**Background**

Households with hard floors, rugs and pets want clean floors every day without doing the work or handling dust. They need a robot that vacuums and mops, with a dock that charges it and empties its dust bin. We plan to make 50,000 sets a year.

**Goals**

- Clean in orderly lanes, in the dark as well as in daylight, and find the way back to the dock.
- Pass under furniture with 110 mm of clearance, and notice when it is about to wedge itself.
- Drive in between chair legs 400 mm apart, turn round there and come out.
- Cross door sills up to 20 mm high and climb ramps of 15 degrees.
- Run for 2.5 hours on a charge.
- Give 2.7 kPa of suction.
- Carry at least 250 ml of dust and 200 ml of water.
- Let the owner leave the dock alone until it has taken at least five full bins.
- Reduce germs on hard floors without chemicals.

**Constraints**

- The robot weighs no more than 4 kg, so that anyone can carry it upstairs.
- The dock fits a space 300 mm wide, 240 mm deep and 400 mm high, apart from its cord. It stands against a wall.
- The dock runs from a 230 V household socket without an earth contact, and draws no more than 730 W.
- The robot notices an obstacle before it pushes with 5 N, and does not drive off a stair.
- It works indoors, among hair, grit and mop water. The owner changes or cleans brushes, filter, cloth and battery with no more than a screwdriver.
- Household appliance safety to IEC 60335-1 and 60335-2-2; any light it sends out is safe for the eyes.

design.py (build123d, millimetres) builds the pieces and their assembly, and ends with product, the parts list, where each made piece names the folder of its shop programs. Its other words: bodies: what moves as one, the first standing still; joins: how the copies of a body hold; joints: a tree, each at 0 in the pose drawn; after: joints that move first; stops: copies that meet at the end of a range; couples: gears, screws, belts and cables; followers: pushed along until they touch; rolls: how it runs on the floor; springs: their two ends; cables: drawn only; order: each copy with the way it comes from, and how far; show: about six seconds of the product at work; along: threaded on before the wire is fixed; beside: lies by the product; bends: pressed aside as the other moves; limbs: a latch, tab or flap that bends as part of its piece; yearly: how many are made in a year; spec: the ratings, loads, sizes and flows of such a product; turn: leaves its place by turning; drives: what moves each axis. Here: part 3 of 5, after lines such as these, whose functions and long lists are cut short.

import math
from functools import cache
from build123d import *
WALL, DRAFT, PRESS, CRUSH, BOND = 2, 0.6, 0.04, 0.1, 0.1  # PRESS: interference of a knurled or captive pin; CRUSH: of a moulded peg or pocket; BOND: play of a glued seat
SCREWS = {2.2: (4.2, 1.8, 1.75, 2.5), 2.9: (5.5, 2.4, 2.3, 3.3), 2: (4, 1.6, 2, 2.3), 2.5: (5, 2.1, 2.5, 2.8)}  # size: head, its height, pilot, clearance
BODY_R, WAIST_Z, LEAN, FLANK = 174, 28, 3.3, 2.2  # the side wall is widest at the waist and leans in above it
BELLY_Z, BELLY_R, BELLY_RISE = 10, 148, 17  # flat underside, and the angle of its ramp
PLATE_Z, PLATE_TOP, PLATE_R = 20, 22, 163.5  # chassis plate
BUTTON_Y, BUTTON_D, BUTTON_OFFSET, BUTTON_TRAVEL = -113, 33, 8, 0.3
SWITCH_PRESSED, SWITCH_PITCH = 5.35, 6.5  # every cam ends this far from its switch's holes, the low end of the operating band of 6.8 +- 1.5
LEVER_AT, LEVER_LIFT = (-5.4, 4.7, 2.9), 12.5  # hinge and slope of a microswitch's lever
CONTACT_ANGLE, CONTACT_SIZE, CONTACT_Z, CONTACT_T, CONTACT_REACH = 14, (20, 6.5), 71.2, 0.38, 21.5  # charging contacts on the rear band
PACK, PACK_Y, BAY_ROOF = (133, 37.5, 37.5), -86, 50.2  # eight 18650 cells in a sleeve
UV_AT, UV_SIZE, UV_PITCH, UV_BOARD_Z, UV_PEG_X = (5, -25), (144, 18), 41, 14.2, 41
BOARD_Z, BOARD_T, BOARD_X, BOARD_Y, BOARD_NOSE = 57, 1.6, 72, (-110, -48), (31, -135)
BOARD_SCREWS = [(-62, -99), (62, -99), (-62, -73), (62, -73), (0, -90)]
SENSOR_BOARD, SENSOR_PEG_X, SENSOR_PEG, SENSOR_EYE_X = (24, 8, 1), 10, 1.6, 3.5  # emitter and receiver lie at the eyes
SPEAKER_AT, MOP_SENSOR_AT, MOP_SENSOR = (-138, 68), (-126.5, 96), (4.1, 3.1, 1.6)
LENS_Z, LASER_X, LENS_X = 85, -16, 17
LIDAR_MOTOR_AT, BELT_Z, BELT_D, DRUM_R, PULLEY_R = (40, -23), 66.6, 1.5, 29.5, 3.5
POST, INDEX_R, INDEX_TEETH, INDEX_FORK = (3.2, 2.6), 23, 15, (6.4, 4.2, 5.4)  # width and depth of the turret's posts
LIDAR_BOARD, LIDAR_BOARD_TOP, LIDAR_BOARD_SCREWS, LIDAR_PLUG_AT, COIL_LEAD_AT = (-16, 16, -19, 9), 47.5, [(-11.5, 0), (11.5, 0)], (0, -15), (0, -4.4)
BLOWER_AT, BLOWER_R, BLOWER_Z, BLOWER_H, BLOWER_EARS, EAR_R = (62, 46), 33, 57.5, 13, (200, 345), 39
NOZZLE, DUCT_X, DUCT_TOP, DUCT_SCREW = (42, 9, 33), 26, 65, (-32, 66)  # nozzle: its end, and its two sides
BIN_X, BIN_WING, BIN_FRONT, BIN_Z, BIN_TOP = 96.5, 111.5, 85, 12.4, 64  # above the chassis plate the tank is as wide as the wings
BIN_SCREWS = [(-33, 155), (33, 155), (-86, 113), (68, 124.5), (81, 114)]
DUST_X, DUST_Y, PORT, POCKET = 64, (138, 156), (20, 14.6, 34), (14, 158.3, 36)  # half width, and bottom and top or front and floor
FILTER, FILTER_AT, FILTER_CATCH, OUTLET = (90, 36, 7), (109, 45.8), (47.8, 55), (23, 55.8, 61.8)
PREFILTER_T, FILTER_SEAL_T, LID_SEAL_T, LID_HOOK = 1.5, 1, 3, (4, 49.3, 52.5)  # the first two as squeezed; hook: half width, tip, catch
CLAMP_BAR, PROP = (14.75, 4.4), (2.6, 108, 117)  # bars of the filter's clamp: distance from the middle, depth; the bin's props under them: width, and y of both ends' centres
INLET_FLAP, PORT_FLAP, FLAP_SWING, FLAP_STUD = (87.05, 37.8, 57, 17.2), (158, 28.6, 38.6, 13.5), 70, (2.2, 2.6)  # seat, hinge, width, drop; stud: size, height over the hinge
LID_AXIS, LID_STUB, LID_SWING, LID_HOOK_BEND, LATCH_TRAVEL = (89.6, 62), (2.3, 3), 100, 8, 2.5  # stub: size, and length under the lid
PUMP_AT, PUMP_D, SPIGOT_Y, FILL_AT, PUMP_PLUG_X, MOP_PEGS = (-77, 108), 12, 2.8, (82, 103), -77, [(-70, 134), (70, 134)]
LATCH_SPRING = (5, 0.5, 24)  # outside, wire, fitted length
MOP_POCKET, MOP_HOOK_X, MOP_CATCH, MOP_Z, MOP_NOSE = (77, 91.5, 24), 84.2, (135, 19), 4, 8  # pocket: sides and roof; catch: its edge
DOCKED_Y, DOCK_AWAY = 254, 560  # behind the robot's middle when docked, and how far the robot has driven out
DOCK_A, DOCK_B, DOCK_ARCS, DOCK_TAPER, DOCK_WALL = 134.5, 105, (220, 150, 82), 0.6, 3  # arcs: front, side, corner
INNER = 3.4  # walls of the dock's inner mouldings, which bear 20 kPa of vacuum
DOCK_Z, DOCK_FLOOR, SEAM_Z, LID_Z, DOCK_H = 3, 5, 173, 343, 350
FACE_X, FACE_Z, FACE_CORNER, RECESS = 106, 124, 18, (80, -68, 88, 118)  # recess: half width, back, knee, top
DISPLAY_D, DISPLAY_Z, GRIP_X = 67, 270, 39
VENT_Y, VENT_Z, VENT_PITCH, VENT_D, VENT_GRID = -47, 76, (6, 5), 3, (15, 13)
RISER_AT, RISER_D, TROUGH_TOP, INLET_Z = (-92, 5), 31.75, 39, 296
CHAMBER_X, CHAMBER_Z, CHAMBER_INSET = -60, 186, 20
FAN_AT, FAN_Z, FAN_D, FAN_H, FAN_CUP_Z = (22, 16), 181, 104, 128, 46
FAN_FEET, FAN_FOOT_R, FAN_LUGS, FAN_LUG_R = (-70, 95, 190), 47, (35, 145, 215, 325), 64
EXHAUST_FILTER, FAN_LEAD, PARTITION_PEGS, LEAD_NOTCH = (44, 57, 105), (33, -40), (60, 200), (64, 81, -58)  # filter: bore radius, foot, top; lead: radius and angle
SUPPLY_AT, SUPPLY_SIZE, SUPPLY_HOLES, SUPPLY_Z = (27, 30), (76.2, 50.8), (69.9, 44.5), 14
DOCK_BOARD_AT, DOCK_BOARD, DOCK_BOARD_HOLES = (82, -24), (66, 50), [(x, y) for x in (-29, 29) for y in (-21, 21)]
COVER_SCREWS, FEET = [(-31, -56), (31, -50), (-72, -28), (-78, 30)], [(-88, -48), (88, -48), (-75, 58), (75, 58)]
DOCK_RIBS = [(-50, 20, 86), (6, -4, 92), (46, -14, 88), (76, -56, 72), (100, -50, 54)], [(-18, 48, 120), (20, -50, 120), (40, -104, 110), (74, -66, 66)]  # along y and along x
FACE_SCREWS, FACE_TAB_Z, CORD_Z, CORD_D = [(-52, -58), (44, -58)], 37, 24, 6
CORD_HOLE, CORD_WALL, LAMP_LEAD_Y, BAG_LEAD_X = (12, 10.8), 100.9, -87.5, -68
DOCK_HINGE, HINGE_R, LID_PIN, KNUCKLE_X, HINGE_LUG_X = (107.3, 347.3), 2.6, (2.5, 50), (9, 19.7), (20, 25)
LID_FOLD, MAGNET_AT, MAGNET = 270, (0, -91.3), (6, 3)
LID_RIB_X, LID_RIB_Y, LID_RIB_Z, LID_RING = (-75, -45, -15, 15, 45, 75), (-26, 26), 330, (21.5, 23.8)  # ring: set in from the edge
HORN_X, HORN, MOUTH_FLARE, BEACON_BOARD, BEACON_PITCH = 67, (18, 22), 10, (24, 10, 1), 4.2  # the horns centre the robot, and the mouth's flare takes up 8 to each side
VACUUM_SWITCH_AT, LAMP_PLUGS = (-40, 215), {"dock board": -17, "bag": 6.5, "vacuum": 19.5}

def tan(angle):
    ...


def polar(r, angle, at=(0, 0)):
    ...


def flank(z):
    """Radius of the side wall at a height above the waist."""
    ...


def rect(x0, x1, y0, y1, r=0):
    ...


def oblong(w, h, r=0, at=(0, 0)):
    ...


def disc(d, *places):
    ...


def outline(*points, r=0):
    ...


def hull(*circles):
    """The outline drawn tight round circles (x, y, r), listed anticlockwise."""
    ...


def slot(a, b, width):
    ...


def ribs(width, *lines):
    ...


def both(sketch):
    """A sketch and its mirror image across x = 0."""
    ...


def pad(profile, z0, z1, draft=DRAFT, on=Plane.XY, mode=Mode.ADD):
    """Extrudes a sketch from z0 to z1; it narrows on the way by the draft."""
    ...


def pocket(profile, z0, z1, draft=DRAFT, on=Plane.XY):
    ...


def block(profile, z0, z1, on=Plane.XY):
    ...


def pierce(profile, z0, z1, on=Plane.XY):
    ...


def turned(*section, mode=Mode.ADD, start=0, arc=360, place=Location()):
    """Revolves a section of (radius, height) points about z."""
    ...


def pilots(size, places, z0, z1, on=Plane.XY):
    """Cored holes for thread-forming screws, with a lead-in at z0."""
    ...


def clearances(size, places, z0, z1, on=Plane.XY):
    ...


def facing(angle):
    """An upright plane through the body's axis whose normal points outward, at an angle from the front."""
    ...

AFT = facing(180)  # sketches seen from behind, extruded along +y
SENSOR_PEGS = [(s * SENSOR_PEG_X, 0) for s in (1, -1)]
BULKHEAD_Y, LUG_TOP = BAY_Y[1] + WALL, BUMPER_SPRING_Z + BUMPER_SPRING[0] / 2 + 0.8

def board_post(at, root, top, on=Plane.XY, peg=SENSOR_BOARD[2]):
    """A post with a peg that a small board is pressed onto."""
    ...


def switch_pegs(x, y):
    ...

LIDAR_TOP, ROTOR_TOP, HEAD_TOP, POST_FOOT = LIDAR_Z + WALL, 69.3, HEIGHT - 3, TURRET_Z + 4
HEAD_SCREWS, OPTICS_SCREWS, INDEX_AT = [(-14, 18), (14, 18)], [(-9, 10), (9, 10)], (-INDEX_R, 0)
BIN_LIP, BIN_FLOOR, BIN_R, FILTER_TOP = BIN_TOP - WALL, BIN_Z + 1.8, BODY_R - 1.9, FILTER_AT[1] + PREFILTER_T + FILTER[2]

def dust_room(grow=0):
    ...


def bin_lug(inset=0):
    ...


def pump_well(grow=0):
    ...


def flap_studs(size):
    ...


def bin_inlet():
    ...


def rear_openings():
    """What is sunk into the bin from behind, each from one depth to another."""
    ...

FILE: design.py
def make_bin():
    (half, port0, port1), (latch, latch_y, latch_z) = PORT, POCKET
    with BuildPart() as body:
        pad(rect(-BIN_WING, BIN_WING, BIN_FRONT, 200, 2), BIN_LIP, PLATE_TOP)
        pad(rect(-BIN_X + 3.2, BIN_X - 3.2, BIN_FRONT + 0.42, 200, 3), PLATE_TOP, BIN_Z)
        with BuildPart():  # wings that lap the shell
            pad(rect(-BIN_WING, BIN_WING, 110, 200), BIN_LIP, PLATE_Z)
            turned((0, BELLY_Z), (BIN_R - 0.8, BELLY_Z), (BIN_R - 1.8, BIN_LIP), (0, BIN_LIP), mode=Mode.SUBTRACT, start=-90)
        turned((0, BIN_Z), (150, BIN_Z), (BODY_R - 0.9, PLATE_Z), (BODY_R - 0.7, WAIST_Z), (BIN_R, BIN_LIP), (0, BIN_LIP), mode=Mode.INTERSECT, start=-90)
        pad(bin_lug(0.1), PLATE_Z + 1, BIN_Z)
        with BuildPart(mode=Mode.SUBTRACT):  # the two water rooms
            pad(rect(-BIN_WING + 1.8, BIN_WING - 1.8, BIN_FRONT + 1.8, 200), BIN_LIP, PLATE_TOP + 1.8)
            pad(rect(-BIN_X + 5, BIN_X - 5, BIN_FRONT + 2.2, 200), PLATE_TOP + 1.8, BIN_FLOOR)
            turned((0, BIN_FLOOR), (149.7, BIN_FLOOR), (BIN_R - 2.3, PLATE_Z + 0.8), (BIN_R - 1.8, BIN_LIP), (0, BIN_LIP), mode=Mode.INTERSECT, start=-90)
            pad(bin_lug(1.9), PLATE_Z + 2, BIN_FLOOR)
            pocket(dust_room(WALL) + pump_well(1.3) + rect(-latch - 1.4, latch + 1.4, 150, 180), BIN_LIP, BIN_Z, -DRAFT)
            pocket(both(rect(DUST_X, DUST_X + 3, BIN_FRONT, LID_AXIS[0] + 2.8)), BIN_LIP, BIN_Z, -DRAFT)  # these keep the hinge's seats blind
            pocket(rect(-half - 1.8, half + 1.8, 150, 180), port1 + 1.8, BIN_Z, -DRAFT)
            pocket(disc(5.4, *BIN_SCREWS) + disc(7.6, *MOP_PEGS), BIN_Z + 6.6, BIN_Z, -2)
            pocket(both(rect(MOP_POCKET[0] - 1.6, MOP_POCKET[1] + 1.6, MOP_CATCH[0] - 2.7, 180)), MOP_POCKET[2] + 1.6, BIN_Z, -DRAFT)
        pocket(dust_room(), BIN_LIP, BIN_FLOOR)
        pocket(pump_well(), BIN_LIP, BIN_FLOOR)
        pad(rect(PUMP_AT[0] - 6, DUST_X + 0.5, BIN_FRONT + 1, CHANNEL_Y[0] + 5.2), BIN_FLOOR, BIN_FLOOR + 5)  # tunnel that joins the water rooms
        pad(both(slot((CLAMP_BAR[0], PROP[1]), (CLAMP_BAR[0], PROP[2]), PROP[0])), BIN_FLOOR, FILTER_AT[1] - CLAMP_BAR[1] - 0.2)  # props that catch the filter's clamp when the dock pulls on a blocked robot
        pocket(tunnel(), BIN_Z, BIN_Z + 5)
        pocket(rect(-latch, latch, latch_y, BIN_R - 3), BIN_LIP, latch_z)
        pocket(rect(-latch + 2.6, latch - 2.6, 165, 180), BIN_LIP, latch_z + 8)
        pad(disc(3.4, (0, latch_y + 5)), latch_z, latch_z + 5, 2)
        for profile, y0, y1 in rear_openings():
            pocket(profile, y0, y1, on=AFT)
        pierce(bin_inlet(), BIN_FRONT - 1, BIN_FRONT + 3, AFT)
        pocket(rect(-OUTLET[0] - 2.4, OUTLET[0] + 2.4, BIN_FRONT - 1, BIN_FRONT + 3), BIN_LIP, OUTLET[1] - 2.8)
        pocket(oblong(9.2, 4, at=(PUMP_PLUG_X, BIN_FRONT + 1)), BIN_LIP, 55)
        pierce(disc(2.5, LID_AXIS), -DUST_X - 2, DUST_X + 2, Plane.YZ)
        pierce(Pos(PUMP_AT) * disc(3, (0, -SPIGOT_Y), (0, SPIGOT_Y)), BIN_Z, BIN_FLOOR)
        pierce(disc(4, *MOP_PEGS), BIN_Z, BIN_Z + 5)
        pilots(2.2, BIN_SCREWS, BIN_Z, BIN_Z + 5.4)
    return body.part


CHANNEL_Y = (92.5, PUMP_AT[1] - SPIGOT_Y, 123)


def tunnel():
    return oblong(170, 7, 2, (0, CHANNEL_Y[0]))


def channels(grow):
    """Water runs from the balance channel along the feed to the pump, and from the pump to the drip channel."""
    a, b, c = CHANNEL_Y
    return (slot((-82, a), (82, a), 7 + grow) + slot((0, a), (0, b), 2.6 + grow) + slot((PUMP_AT[0], b), (70, b), 3 + grow)
            + slot((PUMP_AT[0], PUMP_AT[1] + SPIGOT_Y), (-49, c), 3 + grow) + slot((-49, c), (49, c), 4 + grow) + both(slot((48, c + 1), (48, c + 7), 7 + grow)))


def make_drip_plate():
    under = BELLY_Z + 0.6
    with BuildPart() as plate:
        block(outline((-91, BIN_FRONT + 1), (91, BIN_FRONT + 1), (91, 120), (43, 141), (-43, 141), (-91, 120), r=2) + bin_lug(0.2), under, BIN_Z)
        block(channels(3), BELLY_Z, under)
        pierce(channels(0), BIN_Z - 1.1, BIN_Z)
        pierce(rect(-27, 27, 140, 160, 1), under, under + 0.5)
        pierce(both(disc(1.2, (48, CHANNEL_Y[2] + 7), (16, CHANNEL_Y[2]))), BELLY_Z, BIN_Z)
        clearances(2.2, BIN_SCREWS, BELLY_Z, BIN_Z)
    return plate.part

def water_rooms(inset):
    """The rear part of both water rooms at the rim."""
    walls = dust_room(WALL + inset) + rect(-POCKET[0] - 1.4 - inset, POCKET[0] + 1.4 + inset, 150, 180)
    return (rect(-BIN_WING + 1.8 + inset, BIN_WING - 1.8 - inset, 119, 200) & disc(2 * (BIN_R - 1.8 - inset))) - walls


def make_tank_top():
    """Welded by ultrasound on lands of 1.3 and more; the energy director, 0.3 high, melts away and is left out"""
    dish = lambda width: Pos(FILL_AT) * slot((0, 17), (0, 22), width)
    with BuildPart() as top:
        block(rect(-BIN_WING, BIN_WING, BIN_FRONT, 200, 2) & disc(2 * BIN_R), BIN_LIP, BIN_TOP)
        block(water_rooms(0.1) - water_rooms(1.3), BIN_LIP - 1.5, BIN_LIP)  # a tongue that locates it for welding
        block(disc(26, FILL_AT), BIN_LIP - 1.5, BIN_LIP)
        block(dish(16.4), BIN_LIP - 2.8, BIN_LIP)
        pierce((dust_room(0.7) & rect(-99, 99, BIN_FRONT + 2.2, 200)) + rect(-OUTLET[0] - 2.4, OUTLET[0] + 2.4, BIN_FRONT - 1, 100) + rect(-8.3, 8.3, 164.2, 169.55), BIN_LIP, BIN_TOP)
        pierce(both(disc(1, (72, 142))), BIN_LIP, BIN_TOP)  # a vent for each water room
        pierce(Pos(FILL_AT) * plug_flange(0.2), BIN_TOP - 1.5, BIN_TOP)
        pocket(dish(13), BIN_TOP, BIN_LIP - 1.2, 2)  # a finger gets under the plug's tab here
        pierce(disc(16, FILL_AT), BIN_LIP - 1.5, BIN_TOP)
        pierce(disc(2.5, LID_AXIS), -DUST_X - 2, DUST_X + 2, Plane.YZ)
    return top.part


def filter_frame(grow):
    return oblong(FILTER[0] + 2 * grow, FILTER[1] + 2 * grow, at=(0, FILTER_AT[0]))


def make_bin_lid():
    """Holds the filter; clean air leaves by its spout"""
    (half, z0, z1), foot, front = OUTLET, FILTER_AT[1], LID_AXIS[0] - 1.8
    with BuildPart() as lid:
        block(dust_room(0.45) & rect(-99, 99, front, 200), BIN_LIP, BIN_TOP)
        pierce(outline((front, BIN_TOP - 1), (front + 1, BIN_TOP), (front, BIN_TOP)), -70, 70, Plane.YZ)
        pierce(both(rect(DUST_X - 0.3, DUST_X + 1, BIN_FRONT, LID_AXIS[0] + 1.5)), BIN_LIP, BIN_TOP)
        for s in (1, -1):
            block(disc(LID_STUB[0], LID_AXIS), s * (DUST_X - LID_STUB[1]), s * (DUST_X + 1.8), Plane.YZ)
        pad(filter_frame(2.1), BIN_LIP, foot)
        x, z = FILTER_CATCH  # ledges for the clamp's hooks
        block(both(outline((x - 1.5, z - 3.5), (x, z - 0.6), (x, z), (x - 1.5, z))), -FILTER_AT[0] - 6, -FILTER_AT[0] + 6, Plane.XZ)
        pad(rect(-half - 2.1, half + 2.1, BIN_FRONT + 0.1, FILTER_AT[0] - FILTER[1] / 2), BIN_TOP, z0 - 1.8)
        pocket(filter_frame(0.2), foot, FILTER_TOP + FILTER_SEAL_T)
        pocket(filter_frame(-1.2), FILTER_TOP + FILTER_SEAL_T, BIN_LIP)
        pocket(rect(-half, half, z0 + 0.6, z1), BIN_FRONT, BIN_FRONT + 8, on=AFT)
        pad(rect(-16.8, 16.8, 133.2, 148.8, 3), BIN_LIP, BIN_TOP - 9.8)  # two wells to pinch it by
        pocket(both(rect(1, 15, 135, 147, 1.5)), BIN_TOP, BIN_TOP - 8)
        (width, tip, catch), y = LID_HOOK, DUST_Y[1]
        with BuildPart():  # the hook lets go at about 10 N
            block(outline((y - 1.1, BIN_LIP), (y - 0.9, tip), (y - 0.1, tip), (y + 1, catch - 1.3), (y + 1, catch - 0.7), (y + 0.2, catch + 0.1), (y + 0.3, BIN_LIP)), -width, width, Plane.YZ)
            pad(rect(-width, width, y - 5, y + 5), BIN_LIP, tip, mode=Mode.INTERSECT)
    return lid.part


def make_bin_seal():
    """Foam under the lid's edge, which the dust room's wall squeezes by a quarter. The duct's gasket seals round the spout"""
    half, y, axis, (stub, length) = LID_HOOK[0], DUST_Y[1], LID_AXIS[0], LID_STUB
    with BuildPart() as seal:
        block(dust_room(0.6) - dust_room(-1.8) + rect(-half - 2.4, half + 2.4, y - 3.5, y), 0, LID_SEAL_T)
        block(rect(-DUST_X, DUST_X, BIN_FRONT + 2, axis + 1) + both(rect(DUST_X - length - 2.4, DUST_X, axis, axis + 3.6)), 0, LID_SEAL_T)
        pierce(filter_frame(2.1) + rect(-OUTLET[0] - 2.1, OUTLET[0] + 2.1, BIN_FRONT, FILTER_AT[0]) + rect(-half, half, y - 1.1, y + 5)
               + both(rect(DUST_X - length, DUST_X + 1, axis - stub / 2, axis + stub / 2)), 0, LID_SEAL_T)
    return seal.part


def make_filter_seal():
    with BuildPart() as seal:
        block(oblong(*FILTER[:2]) - oblong(FILTER[0] - 5, FILTER[1] - 5, 1), 0, FILTER_SEAL_T + 0.5)
    return seal.part


def make_prefilter():
    with BuildPart() as foam:
        block(oblong(*FILTER[:2], 1), 0, PREFILTER_T + 0.5)
    return foam.part


def make_filter_clamp():
    (y, foot), (x, z) = FILTER_AT, FILTER_CATCH
    hook = outline((x + 0.35, foot), (x + 1.7, foot), (x + 1.35, z + 2.4), (x + 0.3, z + 2.4), (x - 0.6, z + 0.6), (x - 0.6, z + 0.1), (x + 0.15, z + 0.1))
    with BuildPart() as clamp:
        block(filter_frame(3.3), foot - 1.4, foot + 1.5)
        pierce(filter_frame(2.15) + both(rect(x - 2, x + 2, y - 6.6, y + 6.6)), foot, foot + 1.5)
        block(both(rect(x - 1, x + 1.7, y - 8.2, y + 8.2)), foot - 1.4, foot)
        with BuildPart():
            block(both(hook), -y - 6, -y + 6, Plane.XZ)
            pad(rect(-60, 60, y - 5, y + 5), foot, z + 3, 1, mode=Mode.INTERSECT)
        pierce(both(rect(x - 1.6, x + 0.35, y - 5, y + 5)), foot - 1.4, foot)
        with Locations((0, FILTER_AT[0])), GridLocations(FILTER[0] / 3 - 0.5, 0, 3, 1):
            pierce(oblong(FILTER[0] / 3 - 3, FILTER[1] - 4, 1.5), foot - 1.4, foot)
        pad(both(oblong(2.2, FILTER[1], at=(CLAMP_BAR[0], y))), foot - 1, foot - CLAMP_BAR[1])  # deepens the bars, which come down on the bin's props
    return clamp.part


def make_bin_latch():
    half, y0, floor = POCKET
    foot = floor + 8 + LATCH_TRAVEL
    with BuildPart() as latch:
        pad(rect(-half + 0.35, half - 0.35, y0 + 0.35, BIN_R - 3.4) + rect(-half + 2.95, half - 2.95, 165, BIN_R - 0.6), foot, BIN_LIP)
        block(rect(-half + 3, half - 3, 168, BIN_R + 1.2), foot, foot + 2)
        pocket(rect(-half + 2.1, half - 2.1, y0 + 1.9, BIN_R - 5) + rect(-half + 4.7, half - 4.7, 165, BIN_R - 2.4), foot, floor + LATCH_SPRING[2])
        pad(disc(3.4, (0, y0 + 5)), floor + LATCH_SPRING[2], floor + LATCH_SPRING[2] - 4, 2)
        block(outline((164.5, BIN_LIP), (164.55, BIN_TOP), (168.3, BIN_TOP + 2.3), (169.25, BIN_TOP + 2.3), (169.3, BIN_LIP)), -8, 8, Plane.YZ)
    return latch.part


def plug_flange(grow=0):
    return disc(22 + 2 * grow) + slot((0, 0), (0, 17), 9 + 2 * grow)


def make_fill_plug():
    """It is pulled out by its tab"""
    with BuildPart() as plug:
        block(plug_flange(), -1.5, 0)
        turned((6.2, -1.5), (8.3, -1.5), (8.3, -3.5), (8.7, -3.7), (7.4, -5.5), (6.2, -5.5))
    return plug.part


def flap(size):
    """Non-return flap, buttoned through its wall by three barbed studs. A thin web is its hinge and its spring, and presses it on its seat"""
    (y, z, width, drop), stud = size, FLAP_STUD[0]
    section = outline((0, 4.6), (1.6, 4.6), (1.6, 0.9), (0.7, 0.6), (0.7, -0.6), (1.2, -0.9), (1, -drop), (-0.2, -drop), (0, -0.9))
    with BuildPart() as valve:
        block(Pos(y, z) * section, -width / 2, width / 2, Plane.YZ)
        block(disc(stud, *flap_studs(size)), y, y - 1.85, AFT)
        pad(disc(stud + 0.9, *flap_studs(size)), y - 1.85, y - 2.85, 30, AFT)
    return valve.part


def make_inlet_flap():
    return flap(INLET_FLAP)


def make_port_flap():
    return flap(PORT_FLAP)


MOP_TOP = BELLY_Z - 0.6


def mop_outline(inset=0):
    return disc(2 * (BODY_R - 4 - inset)) & rect(-140 + inset, 140 - inset, BIN_FRONT + 1 + inset, 200)


def mop_hooks(y0, y1):
    return both(rect(MOP_HOOK_X - 5, MOP_HOOK_X + 5, y0, y1))


def make_mop_plate():
    """Two pegs take the drag and two hooks hold it up, each with 10 N at 0.9 % of strain; the nose rides over sills; the slot lets the water through to the cloth"""
    floor, front, (y, z) = MOP_Z + WALL, BIN_FRONT + 1, MOP_CATCH
    nose = lambda lift: outline((front - MOP_NOSE, MOP_Z + 8.4 + lift), (front - MOP_NOSE, -5), (front + 2 * MOP_NOSE, -5), (front + 2 * MOP_NOSE, MOP_Z - 4.2 + lift))
    hook = outline((y + 0.3, floor), (y + 2, floor), (y + 1.5, z + 3.2), (y + 0.4, z + 3.2), (y - 0.65, z + 1.2), (y - 0.65, z + 0.7), (y + 0.15, z - 0.1))
    with BuildPart() as plate:
        pad(mop_outline(), MOP_TOP, MOP_Z, 1)
        pierce(nose(0), -150, 150, Plane.YZ)
        with BuildPart(mode=Mode.SUBTRACT):
            pad(mop_outline(WALL), MOP_TOP, floor, 1)
            pierce(nose(2.2), -150, 150, Plane.YZ)
        pad(disc(7, *MOP_PEGS), floor, BIN_Z)
        pocket(disc(3.4, *MOP_PEGS), MOP_Z, BIN_Z - 2)
        pad(disc(3.8, *MOP_PEGS), BIN_Z, BIN_Z + 3.8)
        pad(disc(3.72, *MOP_PEGS), BIN_Z + 3.8, BIN_Z + 4.6, 35)
        with BuildPart():
            block(hook, -100, 100, Plane.YZ)
            pad(mop_hooks(y - 5, y + 5), floor, z + 4, 1, mode=Mode.INTERSECT)
        pierce(mop_hooks(y - 1.6, y + 0.3), MOP_Z, floor)
        pad(disc(MAGNET[0] + 3, MOP_SENSOR_AT), floor, MOP_TOP)
        pierce(disc(MAGNET[0] + BOND, MOP_SENSOR_AT), MOP_TOP - MAGNET[1], MOP_TOP)
        pierce(rect(-52, 52, CHANNEL_Y[2] - 3, CHANNEL_Y[2] + 10, 4), MOP_Z, floor)
    return plate.part


def make_charge_contact():
    """A tab under its boss, bent down into the face that meets the dock"""
    (w, h), t, reach = CONTACT_SIZE, CONTACT_T, CONTACT_REACH
    with BuildPart() as contact:
        with BuildSketch(Plane.YZ) as profile:
            Polygon((-4, -t), (reach - t, -t), (reach - t, -h), (reach, -h), (reach, 0), (-4, 0), align=None)
            fillet(profile.vertices().sort_by_distance((reach - t, -t))[0], 0.5)
            fillet(profile.vertices().sort_by_distance((reach, 0))[0], 0.5 + t)
        extrude(amount=w / 2, both=True)
        clearances(2.2, [(0, 0)], -t, 0)
    return contact.part


# ---------------------------------------------------------------- dock, about its middle on the floor
DOCK_DECK, CHAMBER_TAPER, FLANGE_Z, TROUGH_Y = DOCK_FLOOR + INNER, 1, LID_Z - INNER, RECESS[1] + INNER + 1.5
FAN_FOOT_SCREWS, FAN_LUG_SCREWS = [polar(FAN_FOOT_R, a, FAN_AT) for a in FAN_FEET], [polar(FAN_LUG_R, a, FAN_AT) for a in FAN_LUGS]
SUPPLY_SCREWS = [(SUPPLY_AT[0] + i * SUPPLY_HOLES[0] / 2, SUPPLY_AT[1] + j * SUPPLY_HOLES[1] / 2) for i in (1, -1) for j in (1, -1)]
DOCK_BOARD_SCREWS = [(DOCK_BOARD_AT[0] + x, DOCK_BOARD_AT[1] + y) for x, y in DOCK_BOARD_HOLES]
PIN_X, PIN_Z = flank(CONTACT_Z) * math.sin(math.radians(CONTACT_ANGLE)), CONTACT_Z - 3.5
INLET = Plane((CHAMBER_X + INNER + (FLANGE_Z - INLET_Z) * tan(CHAMBER_TAPER), RISER_AT[1], INLET_Z), x_dir=(0, 1, 0), z_dir=(1, 0, tan(CHAMBER_TAPER)))  # on the wall that the bag hangs on
COLLAR, COLLAR_GAP = (60, 70, 2), 1  # the bag's card, and how far the elbow's lip holds it off the wall
BAG_SWITCH_V, PARTITION_Z, FAN_LEAD_AT = -COLLAR[1] / 2 - SWITCH_PRESSED, FAN_CUP_Z - WALL, polar(*FAN_LEAD, FAN_AT)
GROMMET_AT = INLET.from_local_coords((0, BAG_SWITCH_V - 15, 0))


def oval(z=LID_Z, inset=0):
    """The dock's outline at a height: front and side arcs joined by corner arcs."""
    inset += (LID_Z - z) * tan(DOCK_TAPER)
    front, flat, corner = DOCK_ARCS
    a, b = (0, DOCK_B - front), (DOCK_A - flat, 0)
    d, r1, r2 = math.dist(a, b), front - corner, flat - corner
    first = math.degrees(math.atan2(b[1] - a[1], b[0] - a[0]) - math.acos((r1 * r1 + d * d - r2 * r2) / (2 * r1 * d)))
    centre = polar(r1, first, a)
    second = math.degrees(math.atan2(centre[1], centre[0] - b[0]))
    p, m, q = (polar(corner - inset, angle, centre) for angle in (first, (first + second) / 2, second))
    with BuildSketch() as sketch:
        with BuildLine():
            for s in (1, -1):
                ThreePointArc((p[0], s * p[1]), (0, s * (DOCK_B - inset)), (-p[0], s * p[1]))
                ThreePointArc((s * q[0], q[1]), (s * (DOCK_A - inset), 0), (s * q[0], -q[1]))
                for t in (1, -1):
                    ThreePointArc(*[(s * x, t * y) for x, y in (p, m, q)])
        make_face()
    return sketch.sketch


def tower(top, bottom, inset=0, mode=Mode.ADD):
    """The dock's tapering skin between two heights, set in."""
    pad(oval(top, inset), top, bottom, DOCK_TAPER, mode=mode)


def face_outline(grow=0):
    return outline((-FACE_X - 1.5 - grow, -30), (FACE_X + 1.5 + grow, -30), (FACE_X + grow, FACE_Z + grow), (-FACE_X - grow, FACE_Z + grow), r=FACE_CORNER + grow)


def recess(grow, mode):
    """The hollow that the robot backs into, with the sloping infrared window over it."""
    half, back, knee, top = RECESS
    with BuildPart() as hollow:
        pad(rect(-half - grow, half + grow, -20, top - 4 + grow, 8 + grow), -back - grow, 120, -8, facing(0))
        pocket(outline((-38 + grow, knee + grow), (38 - grow, knee + grow), (44 - grow, top + 10), (-44 + grow, top + 10)), -back - grow, -back + 12 - grow, 12, facing(0))
    add(hollow.part, mode=mode)


def trough(grow=0):
    return rect(-22 - grow, 22 + grow, TROUGH_Y - 3 * (grow <= 0), -30) + slot((2, -30), RISER_AT, 36 + 2 * grow)


def vents():
    (dy, dz), (columns, rows) = VENT_PITCH, VENT_GRID
    return disc(VENT_D, *[(VENT_Y + i * dy, VENT_Z + j * dz) for i in range(columns) for j in range(rows) if (i + j) % 2])


def cord_hole():
    return Pos(0, CORD_Z) * (disc(CORD_HOLE[0]) & oblong(20, CORD_HOLE[1]))


def make_dock_base():
    with BuildPart() as base:
        tower(SEAM_Z, DOCK_Z)
        tower(SEAM_Z, DOCK_DECK, DOCK_WALL, Mode.SUBTRACT)
        pierce(oval(DOCK_Z, DOCK_WALL) - disc(13, *FEET), DOCK_Z, DOCK_FLOOR)
        with BuildPart(mode=Mode.SUBTRACT):  # opening for the docking face
            block(face_outline(0.2), 30, 120, facing(0))
            tower(FACE_Z + 5, 0, DOCK_WALL + 0.3, Mode.SUBTRACT)
        pierce(rect(-RECESS[0] - 7.5, RECESS[0] + 7.5, -120, TROUGH_Y), DOCK_Z, DOCK_DECK)
        pad(ribs(2.2, *[((x, y0), (x, y1)) for x, y0, y1 in DOCK_RIBS[0]], *[((x0, y), (x1, y)) for y, x0, x1 in DOCK_RIBS[1]]), DOCK_DECK, SUPPLY_Z - 1.5, 1)
        pad(trough(INNER), DOCK_DECK, TROUGH_TOP)  # floor duct from the mouth to the riser
        pad(disc(RISER_D + 4.6, RISER_AT), TROUGH_TOP, TROUGH_TOP + 10)
        pocket(trough(), DOCK_FLOOR, TROUGH_TOP - INNER)
        pocket(disc(RISER_D + 0.25, RISER_AT), TROUGH_TOP + 10, TROUGH_TOP)
        pierce(disc(RISER_D - 3, RISER_AT), DOCK_DECK, TROUGH_TOP)
        pad(disc(8.6, *FACE_SCREWS), DOCK_DECK, FACE_TAB_Z)  # posts
        pocket(disc(5, *FACE_SCREWS), DOCK_FLOOR, FACE_TAB_Z - 9)
        pilots(2.9, FACE_SCREWS, FACE_TAB_Z, FACE_TAB_Z - 9)
        pad(disc(11, *FAN_FOOT_SCREWS), DOCK_DECK, PARTITION_Z)  # the fan's housing is screwed on through these, from below
        pocket(disc(7.2, *FAN_FOOT_SCREWS), DOCK_FLOOR, PARTITION_Z - WALL)
        clearances(2.9, FAN_FOOT_SCREWS, PARTITION_Z - WALL, PARTITION_Z)
        pad(disc(6.6, *SUPPLY_SCREWS, *DOCK_BOARD_SCREWS), DOCK_DECK, SUPPLY_Z + 1)
        pilots(2.9, SUPPLY_SCREWS + DOCK_BOARD_SCREWS, SUPPLY_Z + 1, DOCK_FLOOR + 1.2)
        pad(disc(5.4, *COVER_SCREWS), DOCK_DECK, DOCK_FLOOR + 7)
        pilots(2.2, COVER_SCREWS, DOCK_FLOOR, DOCK_FLOOR + 5.6)
        for s in (1, -1):
            pierce(vents(), s * 110, s * 140, Plane.YZ)
        pierce(cord_hole(), 85, 110, AFT)  # for the cord's strain relief, in a wall thinned to 2.3
        pierce(disc(18, (0, CORD_Z)), CORD_WALL, 110, AFT)
    return base.part


def make_duct_cover():
    with BuildPart() as cover:
        block(trough(INNER) + [slot(at, near, 8) for at, near in zip(COVER_SCREWS, ((0, -56), (0, -50), (-62, -8), (-84, 4)))], DOCK_Z, DOCK_FLOOR)
        clearances(2.2, COVER_SCREWS, DOCK_Z, DOCK_FLOOR)
    return cover.part


def mouth_outline(grow, wider=0):
    return rect(-PORT[0] - grow - wider, PORT[0] + grow + wider, PORT[1] - grow, PORT[2] + grow, 3 + grow)


def horns(inset, start):
    """Two blocks whose tips follow the robot's waist: backing in, it comes to rest on both only on the centre line"""
    with BuildPart() as pair:
        pad(both(oblong(HORN[0] - 2 * inset, HORN[1] - 2 * inset, 4.5 - inset, (HORN_X, WAIST_Z))), start, DOCK_B, 1.5, facing(0))
        pierce(disc(2 * (BODY_R - 0.4 + inset), (0, -DOCKED_Y)), 0, FACE_Z)
    return pair.part


def make_dock_face():
    back, front = -RECESS[1], facing(0)
    with BuildPart() as face:
        tower(FACE_Z + 5, DOCK_Z)
        recess(0, Mode.SUBTRACT)
        with BuildPart(mode=Mode.SUBTRACT):
            tower(FACE_Z + 5, DOCK_Z, DOCK_WALL)
            recess(INNER, Mode.SUBTRACT)
        pad(face_outline(), 58, 120, 0.7, front, Mode.INTERSECT)
        pierce(outline((RECESS[1], DOCK_Z), (-110, DOCK_Z), (-110, DOCK_Z + 0.7)), -120, 120, Plane.YZ)
        pad(both(oblong(14, 16, 5, (PIN_X, PIN_Z))), back, back + 13, 3, front)  # towers of the charging pins
        pocket(both(oblong(10, 12, 3, (PIN_X, PIN_Z))), back - INNER, back + 10, 3, front)
        pierce(both(disc(6.1, (PIN_X, PIN_Z))) + mouth_outline(1.8), back - INNER, back + 13, front)
        for x, y in FACE_SCREWS:  # tabs
            pad(rect(x - 6, x + 6, FACE_TAB_Z, FACE_TAB_Z + INNER), back - INNER, -y - 4.5, 1, front)
        clearances(2.9, FACE_SCREWS, FACE_TAB_Z - 1, FACE_TAB_Z + 4)
        add(horns(0, back))
        add(horns(2.6, back - INNER), mode=Mode.SUBTRACT)
        pad(oblong(34, 18, 4, (0, PIN_Z)), back, back + 12.5, 3, front)  # the beacon's window, level with the robot's receivers
        pocket(oblong(29.5, 13.5, 1.5, (0, PIN_Z)), back - INNER, back + 10.6, 3, front)
        for x, _ in SENSOR_PEGS:
            board_post((x, PIN_Z), back + 10.6, BEACON_SEAT + 1.2, front, 1.2 + BEACON_BOARD[2])
    return face.part


BEACON_SEAT = 1 - RECESS[1]


def make_beacon_hood():
    """Its tube narrows the middle beam to 5 degrees each way, and keeps each side beam to its own side"""
    with BuildPart() as baffle:
        block(oblong(*BEACON_BOARD[:2], 1), 0, 1.2)
        pad(oblong(5.6, 8, 0.8), 1.2, 9)
        pocket(oblong(3, 5.4), 0, 9, 6)
        pierce(both(rect(BEACON_PITCH - 1.3, BEACON_PITCH + 3.4, -2.7, 2.7)) + disc(SENSOR_PEG + 0.2, *SENSOR_PEGS), 0, 1.2)
    return baffle.part


def make_dock_mouth():
    """Its thin lip flares wider than the port, and the bin pushes 0.8 into it"""
    back, front = -RECESS[1], facing(0)
    with BuildPart() as mouth:
        block(mouth_outline(1.8), back - INNER, back + 6, front)
        block(mouth_outline(5), back, back + 2, front)
        for wall, mode in ((1, Mode.ADD), (0, Mode.SUBTRACT)):
            loft([front.offset(back + 6) * mouth_outline(wall, 0.3 * wall).face(), front.offset(back + 18) * mouth_outline(wall + 2, MOUTH_FLARE - 2 + 0.3 * wall).face()], ruled=True, mode=mode)
        pierce(mouth_outline(0), back - INNER, back + 6, front)
        pierce(disc(2 * BODY_R - 3.2, (0, -DOCKED_Y)), 0, 50)
    return mouth.part


def make_trough_gasket():
    """Between the docking face and the floor duct"""
    with BuildPart() as gasket:
        block(rect(-22 - INNER, 22 + INNER, DOCK_Z + 0.4, TROUGH_TOP, 1) - mouth_outline(1.8), 0, 2.5)
    return gasket.part


def grip_outline(grow=0):
    return outline((-GRIP_X - grow, LID_Z + 1), (-GRIP_X + 7 - grow, LID_Z - 8 - grow), (GRIP_X - 7 + grow, LID_Z - 8 - grow), (GRIP_X + grow, LID_Z + 1))


def make_dock_shell():
    with BuildPart() as shell:
        tower(LID_Z, SEAM_Z + 0.5)
        tower(SEAM_Z + 1, SEAM_Z, 0.6)
        tower(SEAM_Z + 1, SEAM_Z - 5, DOCK_WALL + 0.15)
        tower(LID_Z, SEAM_Z + 2.4, DOCK_WALL, Mode.SUBTRACT)
        tower(SEAM_Z + 3, SEAM_Z - 5, DOCK_WALL + 2.2, Mode.SUBTRACT)
        pierce(oval(LID_Z, 1.3), FLANGE_Z, LID_Z)
        pierce(grip_outline(0.15), 80, 120, facing(0))
        pocket(disc(DISPLAY_D + 0.6, (0, DISPLAY_Z)), DOCK_B + 1, 85, 1, facing(0))
    return shell.part


DISPLAY_SEAT = DOCK_B - 10


def make_display():
    span = (DISPLAY_Z + 45, DISPLAY_Z - 45)
    with BuildPart() as lens:
        pad(disc(DISPLAY_D + 0.2, (0, DISPLAY_Z)), 90, DOCK_B, 1, facing(0))
        tower(*span, 0, Mode.INTERSECT)
        with BuildPart():
            block(disc(DISPLAY_D + 6, (0, DISPLAY_Z)), 90, DOCK_B, facing(0))
            tower(*span, DOCK_WALL, Mode.INTERSECT)
        tower(*span, DOCK_WALL + 1.3, Mode.SUBTRACT)
        with BuildPart(mode=Mode.SUBTRACT):
            pad(disc(DISPLAY_D - 4, (0, DISPLAY_Z)), 90, DOCK_B, 1, facing(0))
            tower(*span, 2.4, Mode.INTERSECT)
        pad(disc(3.4, (0, DISPLAY_Z + 22), (0, DISPLAY_Z - 22)), DOCK_B - 2.4, DISPLAY_SEAT, 1, facing(0))  # seats of the lamp board
    return lens.part


def chamber_outline(inset=0):
    return oval(LID_Z, CHAMBER_INSET + inset) & rect(CHAMBER_X + inset, 200, -200, 200)


def inlet_holes():
    return disc(30, (RISER_AT[1], INLET_Z)) + disc(8, (RISER_AT[1], GROMMET_AT.Z)) + disc(4 - CRUSH, VACUUM_SWITCH_AT)


def make_bag_chamber():
    floor, (y, z) = CHAMBER_Z + INNER, DOCK_HINGE
    with BuildPart() as chamber:
        block(oval(LID_Z, 1.45), FLANGE_Z, LID_Z)
        pad(chamber_outline(), FLANGE_Z, CHAMBER_Z, CHAMBER_TAPER)
        with BuildPart(mode=Mode.SUBTRACT):
            block(grip_outline(), 92, 120, facing(0))
            pad(oval(LID_Z, 7), LID_Z, LID_Z - 8, -40, mode=Mode.SUBTRACT)
        with BuildPart():  # finger scoop under the lid's edge
            block(grip_outline(), 90, 120, facing(0))
            pad(oval(LID_Z, 7), LID_Z, LID_Z - 8, -40, mode=Mode.INTERSECT)
            pad(oval(LID_Z, 10), LID_Z, LID_Z - 8, -40, mode=Mode.SUBTRACT)
        pocket(chamber_outline(INNER - INNER * tan(CHAMBER_TAPER)), LID_Z, floor, CHAMBER_TAPER)
        pad(disc(81, FAN_AT) - disc(77, FAN_AT), floor, floor + 8)
        pad(rect(RISER_AT[0] - 12, CHAMBER_X + 2, RISER_AT[1] - 1.2, RISER_AT[1] + 1.2), FLANGE_Z, ELBOW_TOP)  # backs the elbow as it is pushed onto the riser
        pierce(disc(60, FAN_AT) - [Pos(FAN_AT) * Rot(Z=45 * k) * oblong(70, 2.4) for k in range(4)] - (disc(38, FAN_AT) - disc(33.2, FAN_AT)) - disc(12, FAN_AT), CHAMBER_Z, floor)
        clearances(2.9, FAN_LUG_SCREWS, CHAMBER_Z, floor)
        pierce(inlet_holes(), CHAMBER_X - 1, CHAMBER_X + 7, Plane.YZ)
        pierce(disc(14, (RISER_AT[1], GROMMET_AT.Z)), CHAMBER_X - 1, GROMMET_AT.X - 1.5, Plane.YZ)
        pad(disc(MAGNET[0] + 2.8, MAGNET_AT), FLANGE_Z, FLANGE_Z - 1.2, 2)
        pierce(disc(MAGNET[0] + BOND, MAGNET_AT), LID_Z - MAGNET[1], LID_Z)
        lug = disc(2 * HINGE_R, DOCK_HINGE) + outline((y - 13, LID_Z), (y - 3.5, LID_Z), (y + 1, z - 2.3), (y, z), (y - 3.5, z - 1), (y - 11, z - 1.3))
        for s in (1, -1):
            block(lug, s * HINGE_LUG_X[0], s * HINGE_LUG_X[1], Plane.YZ)
        pierce(disc(LID_PIN[0] - PRESS, DOCK_HINGE), -30, 30, Plane.YZ)
    return chamber.part


def make_bag_holder():
    """The guides that the bag's card slides down, about the inlet"""
    (w, h, _), t = COLLAR, COLLAR[2] + COLLAR_GAP
    with BuildPart() as holder:
        pad(rect(-w / 2 - 4, w / 2 + 4, -h / 2 - 4, h / 2 - 10, 1) + rect(-13, 13, -h / 2 - 33, -h / 2, 1), 0, t + 2)
        pocket(rect(-w / 2 - 0.35, w / 2 + 0.35, -h / 2 - 0.05, h), 0, t + 0.1, 1.2)
        pocket(rect(-w / 2 + 3, w / 2 - 3, -h / 2 + 3, h) + rect(-8, 8, -h / 2 - 28.5, 0), 0, t + 2, 1.5)
    return holder.part


def make_dock_lid():
    foot, shoulder = LID_Z + 0.4, DOCK_H - 1.4
    with BuildPart() as lid:
        pad(oval(), foot, shoulder, 1)
        fillet(lid.edges().group_by(Axis.Z)[-1], 2.5)
        pad(oval(LID_Z, 3), shoulder, DOCK_H, 88)
        pocket(oval(LID_Z, DOCK_WALL), foot, shoulder - 2, 1)
        pocket(oval(LID_Z, 32), shoulder - 2, DOCK_H - DOCK_WALL, 84)
        # Under 20 kPa the ring lands on the chamber's wall and the ribs span between its sides, at 14 MPa
        roof, grid = DOCK_H - DOCK_WALL + 0.2, ribs(2, *[((x, -DOCK_B), (x, DOCK_B)) for x in LID_RIB_X], *[((-DOCK_A, y), (DOCK_A, y)) for y in LID_RIB_Y])
        pad(oval(LID_Z, LID_RING[0]) - oval(LID_Z, LID_RING[1]), roof, LID_Z + 0.2)
        pad(grid & oval(LID_Z, LID_RING[0] + 1), roof, LID_Z + 0.2)
        pad(grid & chamber_outline(INNER + 1.5) & rect(LID_RIB_X[1] - 3, 200, -200, 200), roof, LID_RIB_Z)
        pad(rect(CHAMBER_X + INNER + 0.8, LID_RIB_X[1], RISER_AT[1] - 1, RISER_AT[1] + 1), roof, INLET_Z + COLLAR[1] / 2 + 7.15)  # holds the bag's card down on its switch
        pad(disc(MAGNET[0] + 2.8, MAGNET_AT), shoulder - 2, LID_Z, 2)
        pierce(disc(MAGNET[0] + BOND, MAGNET_AT), LID_Z, LID_Z + MAGNET[1])
        y, z = DOCK_HINGE
        knuckle = disc(2 * HINGE_R, DOCK_HINGE) + outline((y - 5, z - HINGE_R), (y, z - HINGE_R), (y, z + HINGE_R), (y - 5.5, z + 1))
        for s in (1, -1):  # the lid folds right back, so there is no stop to lever against
            block(knuckle, s * KNUCKLE_X[0], s * KNUCKLE_X[1], Plane.YZ)
        pierce(both(rect(KNUCKLE_X[1], HINGE_LUG_X[1] + 0.4, y - 10, 120)), foot, shoulder - 2)
        pierce(disc(LID_PIN[0] + 0.2, DOCK_HINGE), -30, 30, Plane.YZ)
    return lid.part


def make_lid_gasket():
    with BuildPart() as gasket:
        block(oval(LID_Z, LID_RING[0] - 4.3) - oval(LID_Z, LID_RING[0] - 0.1) - disc(MAGNET[0] + 3, MAGNET_AT), 0, 5)
    return gasket.part


def exhaust_windows():
    _, foot, top = EXHAUST_FILTER
    return Sketch() + [rect(y - 7, y + 7, foot + 6, top - 6, 2) for y in (-18, 0, 18)]


def cup_bore(z):
    return FAN_D / 2 + 4.3 - (CHAMBER_Z - z) * tan(0.8)


def make_fan_housing():
    """About the fan's axis. It ties the bag chamber to the base; its deck steadies the riser and keeps the exhaust below it. The air leaves by its sides, through the exhaust filter"""
    lugs, feet, floor = [polar(FAN_LUG_R, a) for a in FAN_LUGS], [polar(FAN_FOOT_R, a) for a in FAN_FEET], FAN_CUP_Z + INNER
    with BuildPart() as cup:
        pad(disc(FAN_D + 8.6 + 2 * INNER), CHAMBER_Z, FAN_CUP_Z, 0.8)
        in_dock, deck = Pos(-FAN_AT[0], -FAN_AT[1]), CHAMBER_Z - INNER
        pad(in_dock * oval(CHAMBER_Z, DOCK_WALL + 2.8), CHAMBER_Z, deck, 1)
        pad(in_dock * (oval(CHAMBER_Z, DOCK_WALL + 2.9) - oval(CHAMBER_Z, DOCK_WALL + 5.5)), deck, deck - 7, 1)
        pocket(in_dock * (disc(RISER_D + 1.5, RISER_AT) + disc(12, (0, LAMP_LEAD_Y))), CHAMBER_Z, deck, 1)
        pad(disc(7, *lugs), CHAMBER_Z - INNER, CHAMBER_Z - 10)
        pocket(disc(FAN_D + 8.6), CHAMBER_Z, floor, 0.8)
        pad(disc(38.4) - disc(34.2), floor, floor + 10)
        for s in (1, -1):
            pierce(exhaust_windows(), s * 44, s * 62, Plane.YZ)
        pierce(disc(13, polar(*FAN_LEAD)) + disc(4 - CRUSH, *[polar(FAN_LEAD[0], a) for a in PARTITION_PEGS]), FAN_CUP_Z, floor)
        pad(disc(7, *feet), floor, EXHAUST_FILTER[1])
        pilots(2.9, feet, FAN_CUP_Z, EXHAUST_FILTER[1] - 1.2)
        pilots(2.9, lugs, CHAMBER_Z, CHAMBER_Z - 8.5)
    return cup.part


def make_partition():
    """Roofs the supply and the dock board, so that they lie in a room of their own, out of the fan's air"""
    half, back, (x0, x1, y) = RECESS[0] + INNER + 0.5, RECESS[1] + INNER + 0.3, LEAD_NOTCH
    plate = oval(PARTITION_Z, DOCK_WALL + 0.3) - outline((-half, back), (half, back), (half + 56 * tan(8), back - 56), (-half - 56 * tan(8), back - 56))
    with BuildPart() as partition:
        block(plate - rect(x0, x1, back - 1, y) - disc(RISER_D + 5.2, RISER_AT), PARTITION_Z, FAN_CUP_Z)
        pad((oval(PARTITION_Z, DOCK_WALL + 0.6) - oval(PARTITION_Z, DOCK_WALL + 2.4)) & rect(-200, 200, back, 200), FAN_CUP_Z, FAN_CUP_Z + 6, 1)
        block(disc(4, *[polar(FAN_LEAD[0], a, FAN_AT) for a in PARTITION_PEGS]), FAN_CUP_Z, FAN_CUP_Z + 3)
        clearances(2.9, FAN_FOOT_SCREWS, PARTITION_Z, FAN_CUP_Z)
        pierce(disc(8, FAN_LEAD_AT), PARTITION_Z, FAN_CUP_Z)
        pierce(disc(13, FAN_LEAD_AT), PARTITION_Z, FAN_CUP_Z - 1.5)
    return partition.part


def make_fan_seal():
    r = FAN_D / 2
    with BuildPart() as seal:
        turned((31, FAN_Z), (r - 0.5, FAN_Z), (r - 0.5, FAN_Z - 10), (r + 4.2, FAN_Z - 10), (r + 4.2, CHAMBER_Z), (36, CHAMBER_Z), (35, CHAMBER_Z + 1), (32, CHAMBER_Z + 1), (31, CHAMBER_Z))
    return seal.part


def make_fan_mount():
    z0, z1 = FAN_CUP_Z + INNER, FAN_Z - FAN_H
    with BuildPart() as mount:
        turned((5, z0), (17.4, z0), (17.4, z1 + 8), (12.6, z1 + 8), (12.6, z1), (5, z1))
    return mount.part


def make_fan_filter():
    with BuildPart() as foam:
        block(disc(78.5), 0, 8)
    return foam.part


RISER_TOP, ELBOW_TOP = INLET_Z - 18, INLET_Z + 18

ELBOW_BORE = [(0, RISER_TOP - 20), (RISER_D / 2 + 3.5, RISER_TOP - 20), (RISER_D / 2 - 0.2, RISER_TOP - 11), (RISER_D / 2 - 0.2, RISER_TOP), (RISER_D / 2 - 1, RISER_TOP),
              (RISER_D / 2 - 1, ELBOW_TOP - 2.5), (0, ELBOW_TOP - 2.5)]


def make_riser():
    with BuildPart() as tube:
        block(disc(RISER_D) - disc(RISER_D - 3), TROUGH_TOP, RISER_TOP)
    return tube.part


def make_elbow():
    """Rubber bend about the riser's axis. Its bell finds the riser from 3.5 off; it is buttoned through the chamber's wall, and the bag's card squeezes its lip by 0.4"""
    reach, across, r = INLET.origin.X - RISER_AT[0], Plane.YZ.shift_origin((0, 0, INLET_Z)), RISER_D / 2 + 2.3
    wall = Plane((reach, 0, INLET_Z), INLET.x_dir, INLET.z_dir)
    with BuildPart() as elbow:
        turned((0, RISER_TOP - 20), (r + 3, RISER_TOP - 20), (r, RISER_TOP - 11), (r, ELBOW_TOP), (0, ELBOW_TOP), start=180)
        fillet(elbow.edges().group_by(Axis.Z)[-1], 2)
        block(disc(30.5), 0, reach + 0.3, across)
        block(disc(35.6), -INNER - 2.2, -INNER, wall)
        pad(disc(33), 0, COLLAR_GAP + 0.4, 40, wall)
        turned(*ELBOW_BORE, mode=Mode.SUBTRACT, start=180)
        pierce(disc(26), 0, reach + 3, across)
    return elbow.part


# ---------------------------------------------------------------- circuit boards, bare
def board(shape, thickness, holes=(), hole=2.5):
    with BuildPart() as bare:
        block(shape, 0, thickness)
        if holes:
            pierce(disc(hole, *holes), 0, thickness)
    return bare.part


MAIN_OUTLINE = [(-BOARD_X, BOARD_Y[1]), (-BOARD_X, BOARD_Y[0]), (-BOARD_NOSE[0], BOARD_Y[0]), (-BOARD_NOSE[0], BOARD_NOSE[1]), BOARD_NOSE, (BOARD_NOSE[0], BOARD_Y[0]), (BOARD_X, BOARD_Y[0]), (BOARD_X, BOARD_Y[1])]
UV_BOARD, LAMP_BOARD = (UV_SIZE[0] - 1, UV_SIZE[1] - 1), (16, 50)


def make_main_board():
    return board(outline(*MAIN_OUTLINE, r=2), BOARD_T, BOARD_SCREWS)


def make_sensor_board():
    return board(oblong(*SENSOR_BOARD[:2]), SENSOR_BOARD[2], SENSOR_PEGS, SENSOR_PEG)


def make_beacon_board():
    return board(oblong(*BEACON_BOARD[:2]), BEACON_BOARD[2], SENSOR_PEGS, SENSOR_PEG)


def make_lidar_board():
    return board(rect(*LIDAR_BOARD, 1), BOARD_T, LIDAR_BOARD_SCREWS)


def make_uv_board():
    return board(oblong(*UV_BOARD), 1, [(-UV_PEG_X, 0), (UV_PEG_X, 0)], 2.2)


def make_dock_board():
    return board(oblong(*DOCK_BOARD), BOARD_T, DOCK_BOARD_HOLES, 3.2)


def make_lamp_board():
    return board(oblong(*LAMP_BOARD), 1)


# ---------------------------------------------------------------- bought parts
@cache
def make_screw(size, length, pointed=True):
    """Pan head with a cross recess: thread-forming if pointed, else ISO 7045."""
    r, (head, high, *_) = size / 2, SCREWS[size]
    tip = [(0.2 * r, -length), (r, 0.8 * size - length)] if pointed else [(r, -length)]
    with BuildPart() as screw:
        turned((0, -length), *tip, (r, 0), (head / 2, 0), (head / 2, 0.58 * high), (head / 3, high), (0, high))
        pierce(oblong(head / 2, head / 8) + oblong(head / 8, head / 2), 0.4 * high, high)
    return screw.part


@cache
def make_dowel(d, length):
    with BuildPart() as pin:  # ISO 2338; a knurl is not drawn
        block(disc(d), 0, length)
        chamfer(pin.edges().filter_by(GeomType.CIRCLE), 0.1 * d)
    return pin.part


@cache
def make_ring(bore, outside, width):
    with BuildPart() as ring:
        block(disc(outside) - disc(bore), 0, width)
    return ring.part


BEARINGS = {686: (6, 8.2, 13, 5), 688: (8, 10.5, 16, 5), 6804: (20, 23.8, 32, 7)}  # bore, inner ring, outside, width


def make_inner_ring(size):
    bore, ring, _, width = BEARINGS[size]
    return make_ring(bore, ring, width)


def make_outer_ring(size):
    _, ring, outside, width = BEARINGS[size]
    return make_ring(ring + 0.1, outside, width)


def make_e_clip():
    with BuildPart() as clip:  # DIN 6799, 4
        block(disc(9.3) - disc(4) - outline((0, 0), (5, 3.6), (5, -3.6)), 0, 0.7)
    return clip.part


@cache
def make_motor(motor, encoder=False):
    d, length, shaft, _, boss, pitch, screw = motor
    tabs = 5 if length > 30 else 2.5
    with BuildPart() as can:
        turned((0, 0), (d / 2 - 0.9, 0), (d / 2, -0.9), (d / 2, 0.15 * length - length), (d / 2 - 0.5, 0.15 * length - length), (d / 2 - 0.5, -length), (0, -length))
        block(disc(boss), 0, boss / 5)
        block(disc(boss), -length, -length - tabs / 2)
        block(both(oblong(0.4, 2.8, at=(d / 3, 0))), -length, -length - tabs)
        if encoder:  # board with two Hall sensors
            block(disc(d - 1.5), -length - 2, -length - 3.2)
        pierce(disc(screw, (pitch / 2, 0), (-pitch / 2, 0)), -3.8, 0)
        pierce(disc(shaft + 0.04), -length - 4 if encoder else 2 - length, 3)
    return can.part


@cache
def make_motor_shaft(motor, encoder=False):
    _, length, shaft, reach, *_ = motor
    with BuildPart() as rotor:
        block(disc(shaft), -length - 4 if encoder else 2.05 - length, reach)
        if encoder:  # magnet disc
            block(disc(12), -length - 3.3, -length - 6)
    return rotor.part


def make_battery():
    length, width, height = PACK
    with BuildPart() as pack:  # 4S2P 18650 cells and their protection board in a sleeve
        block(disc(width / 2, *[(i * width / 4, height / 2 + j * height / 4) for i in (1, -1) for j in (1, -1)]) + oblong(width - 3, height / 2, at=(0, height / 2))
              + oblong(width / 2, height - 3, at=(0, height / 2)), -length / 2, length / 2, Plane.YZ)
    return pack.part


def make_blower():
    end, y0, y1 = NOZZLE
    ears = [polar(EAR_R, a) for a in BLOWER_EARS]
    with BuildPart() as volute:
        block(disc(2 * BLOWER_R) + rect(0, end, y0, y1 - 0.01), 0, BLOWER_H)
        block(Sketch() + [slot((0, 0), at, 7) for at in ears], 4.5, 6.5)
        block(disc(26), BLOWER_H, BLOWER_H + 3.4)
        block(oblong(32, 30, 4), BLOWER_H + 3.4, BLOWER_H + 4.6)
        block(oblong(10, 5, at=(0, -15.5)), BLOWER_H, BLOWER_H + 3.4)
        pierce(disc(2 * BLOWER_R - 2.6) + rect(0, end, y0 + 1.3, y1 - 1.4), 1.3, BLOWER_H - 1.3)
        pierce(disc(28), 0, 2)
        pierce(disc(3.04), 0, BLOWER_H + 3)
        clearances(2.2, ears, 0, BLOWER_H)
    return volute.part


def vanes(inner, outer, count):
    return Sketch() + [Rot(Z=360 * k / count) * slot((inner, 0), polar(outer, 38), 1) for k in range(count)]


def make_impeller():
    with BuildPart() as impeller:
        block(disc(54), BLOWER_H - 2.4, BLOWER_H - 1.4)
        block(vanes(13, 26.3, 9), 2.6, BLOWER_H - 2.4)
        block(disc(54) - disc(28), 1.8, 2.6)
        block(disc(3), 7, BLOWER_H + 2.95)
    return impeller.part


@cache
def make_switch_case():
    """Subminiature microswitch 12.8 x 6.5 x 5.8, lying on its side; the lever is at +y."""
    with BuildPart() as case:
        block(rect(-6.4, 6.4, -1.5, 5), 0, 5.8)
        pierce(disc(1.3, LEVER_AT[:2]), 1.2, 4.6)
        block(Sketch() + [oblong(0.5, 3.5, at=(x, -3.25)) for x in (-5.08, 0, 5.08)], 2.3, 3.5)
        pierce(disc(2, *switch_pegs(0, 0)), 0, 5.8)
    return case.part


@cache
def make_switch_lever():
    with BuildPart() as lever:
        block(disc(1.2) + rect(0, 10.8, 0.32, 0.58), -1.6, 1.6)
    return lever.part


@cache
def make_tact_case():
    with BuildPart() as case:
        block(oblong(6, 6), 0, 3.5)
        pierce(disc(3.55), 2.5 - BUTTON_TRAVEL, 3.5)
    return case.part


@cache
def make_tact_plunger():
    with BuildPart() as plunger:
        block(disc(3.5), 2.5, 5)
    return plunger.part


def make_speaker():
    with BuildPart() as speaker:
        turned((0, -1.4), (4, -1.2), (12, -0.3), (12, 0), (14, 0), (14, -1.2), (12.2, -1.2), (11, -3), (6.75, -3), (6.75, -5), (0, -5))
    return speaker.part


def make_optics():
    """Laser, receiving lens, line sensor and rectifier on one frame, standing on z = 0; the diode that sends the ranges hangs on the axis."""
    z = LENS_Z - ROTOR_TOP
    with BuildPart() as optics:
        block(rect(-14, 14, -12, 13.2, 2), 0, 2)
        block(disc(3), -4.5, 0)
        block(rect(-23.5, 23.5, -12, 3, 2), 2, z + 6.5)
        block(rect(-22, 22, 3, 4.6), 4, z + 5)
        block(disc(9, (LASER_X, z)), 12, 20, facing(0))
        block(disc(11.6, (LENS_X, z)), 12, 17.4, facing(0))
        pierce(disc(5, (LASER_X, z)), 19, 20, facing(0))
        clearances(2.2, OPTICS_SCREWS, 0, 2)
    return optics.part


def make_index_fork():
    length, width, height = INDEX_FORK
    with BuildPart() as fork:
        block(oblong(length, width), 0, height)
        pierce(oblong(3, width), WALL, height)
        block(oblong(length + 0.6, 12), -1.2, 0)
    return fork.part


def make_mop_sensor():
    with BuildPart() as sensor:
        block(oblong(*MOP_SENSOR[:2]), 0, MOP_SENSOR[2])
    return sensor.part


def make_vacuum_switch():
    with BuildPart() as switch:
        turned((0, -12), (9, -12), (10, -11), (10, 0), (2, 0), (2, 4.6), (1.6, 5), (1, 5), (1, 0), (0, 0))
    return switch.part


def make_exhaust_filter():
    bore, foot, top = EXHAUST_FILTER
    with BuildPart() as ring:
        turned((bore, foot), (cup_bore(foot), foot), (cup_bore(top), top), (bore, top))
    return ring.part


def make_belt():
    loop = lambda d: hull((0, 0, DRUM_R + d), (*LIDAR_MOTOR_AT, PULLEY_R + d))
    with BuildPart() as belt:
        path = loop(BELT_D / 2).face().outer_wire()
        with BuildSketch(Plane(path @ 0, z_dir=path % 0)):
            Circle(BELT_D / 2)
        sweep(path=path)
    return belt.part


@cache
def make_receiver():
    with BuildPart() as receiver:
        block(oblong(6.2, 4), -6.8, 0)
        with Locations((0, 1.6, -3.6)):
            Sphere(2.2)
    return receiver.part


def make_pump():
    with BuildPart() as pump:
        block(disc(PUMP_D), 0, 35)
        spigots = (0, -SPIGOT_Y), (0, SPIGOT_Y)  # inlet and outlet
        block(disc(2.9, *spigots) - disc(1.6, *spigots), -1.8, 0)
    return pump.part


def make_pump_pins():
    with BuildPart() as pins:
        block(rect(-5.5, 5.5, -3.5, 0), 0, 6)
        block(both(disc(1.6, (2.2, 3))), 0, BIN_FRONT - BULKHEAD_Y + 0.3, AFT)
    return pins.part


def make_pump_pads():
    with BuildPart() as pads:
        block(rect(-4.45, 4.45, 0, 2.6), 0, 6.9)
    return pads.part


def make_filter():
    w, d, h = FILTER
    with BuildPart() as hepa:
        block(oblong(w, d), 0, h)
        with GridLocations(4.2, 0, 20, 1):  # pleats
            pocket(oblong(3, d - 3), h, 1.5, 8)
    return hepa.part


def make_mop_cloth():
    with BuildPart() as cloth:
        block(mop_outline(-0.5) & rect(-200, 200, BIN_FRONT + 1 + MOP_NOSE, 200), 0, MOP_Z)
    return cloth.part


def make_dock_fan():
    """Vacuum motor: fan shroud on top with its eye, stator and brush bridge under it."""
    r = FAN_D / 2
    with BuildPart() as fan:
        turned((16, 0), (r - 2, 0), (r, -2), (r, -34), (38, -42), (38, -96), (24, -104), (24, 14 - FAN_H), (13, 12 - FAN_H), (13, -FAN_H), (0, -FAN_H), (0, 4 - FAN_H), (4.03, 4 - FAN_H),
               (4.03, -108), (20, -108), (20, -44), (4.03, -44), (4.03, -36), (34, -36), (r - 1.5, -30), (r - 1.5, -1.5), (16, -1.5))
        pierce(disc(10, *[polar(26, 90 * k + 45) for k in range(4)]), -FAN_H + 12, -30)
    return fan.part


def make_dock_fan_rotor():
    with BuildPart() as rotor:
        block(disc(8), 4.05 - FAN_H, -6)
        block(disc(38), -88, -54)
        block(disc(22), -106, -92)
        block(disc(92), -15, -14)
        block(vanes(15, 45, 9), -14, -4)
        block(disc(92) - disc(32), -4, -3)
    return rotor.part


def make_supply():
    (length, width), (px, py) = SUPPLY_SIZE, SUPPLY_HOLES
    with BuildPart() as supply:
        block(oblong(length, width), 0, 1.6)
        block(oblong(21, 15, at=(8, 2)), 1.6, 25)
        block(oblong(15, 28, at=(8, 2)) + disc(13, (-12, 10)) + disc(8.4, (24, 8.6), (24, -8.6)) + oblong(10, 12, at=(-20, -10)), 1.6, 21)
        block(both(oblong(6, 12, at=(length / 2 - 3.5, 0))), 1.6, 9)
        with GridLocations(px, py, 2, 2):
            pierce(disc(3.2), 0, 1.6)
    return supply.part
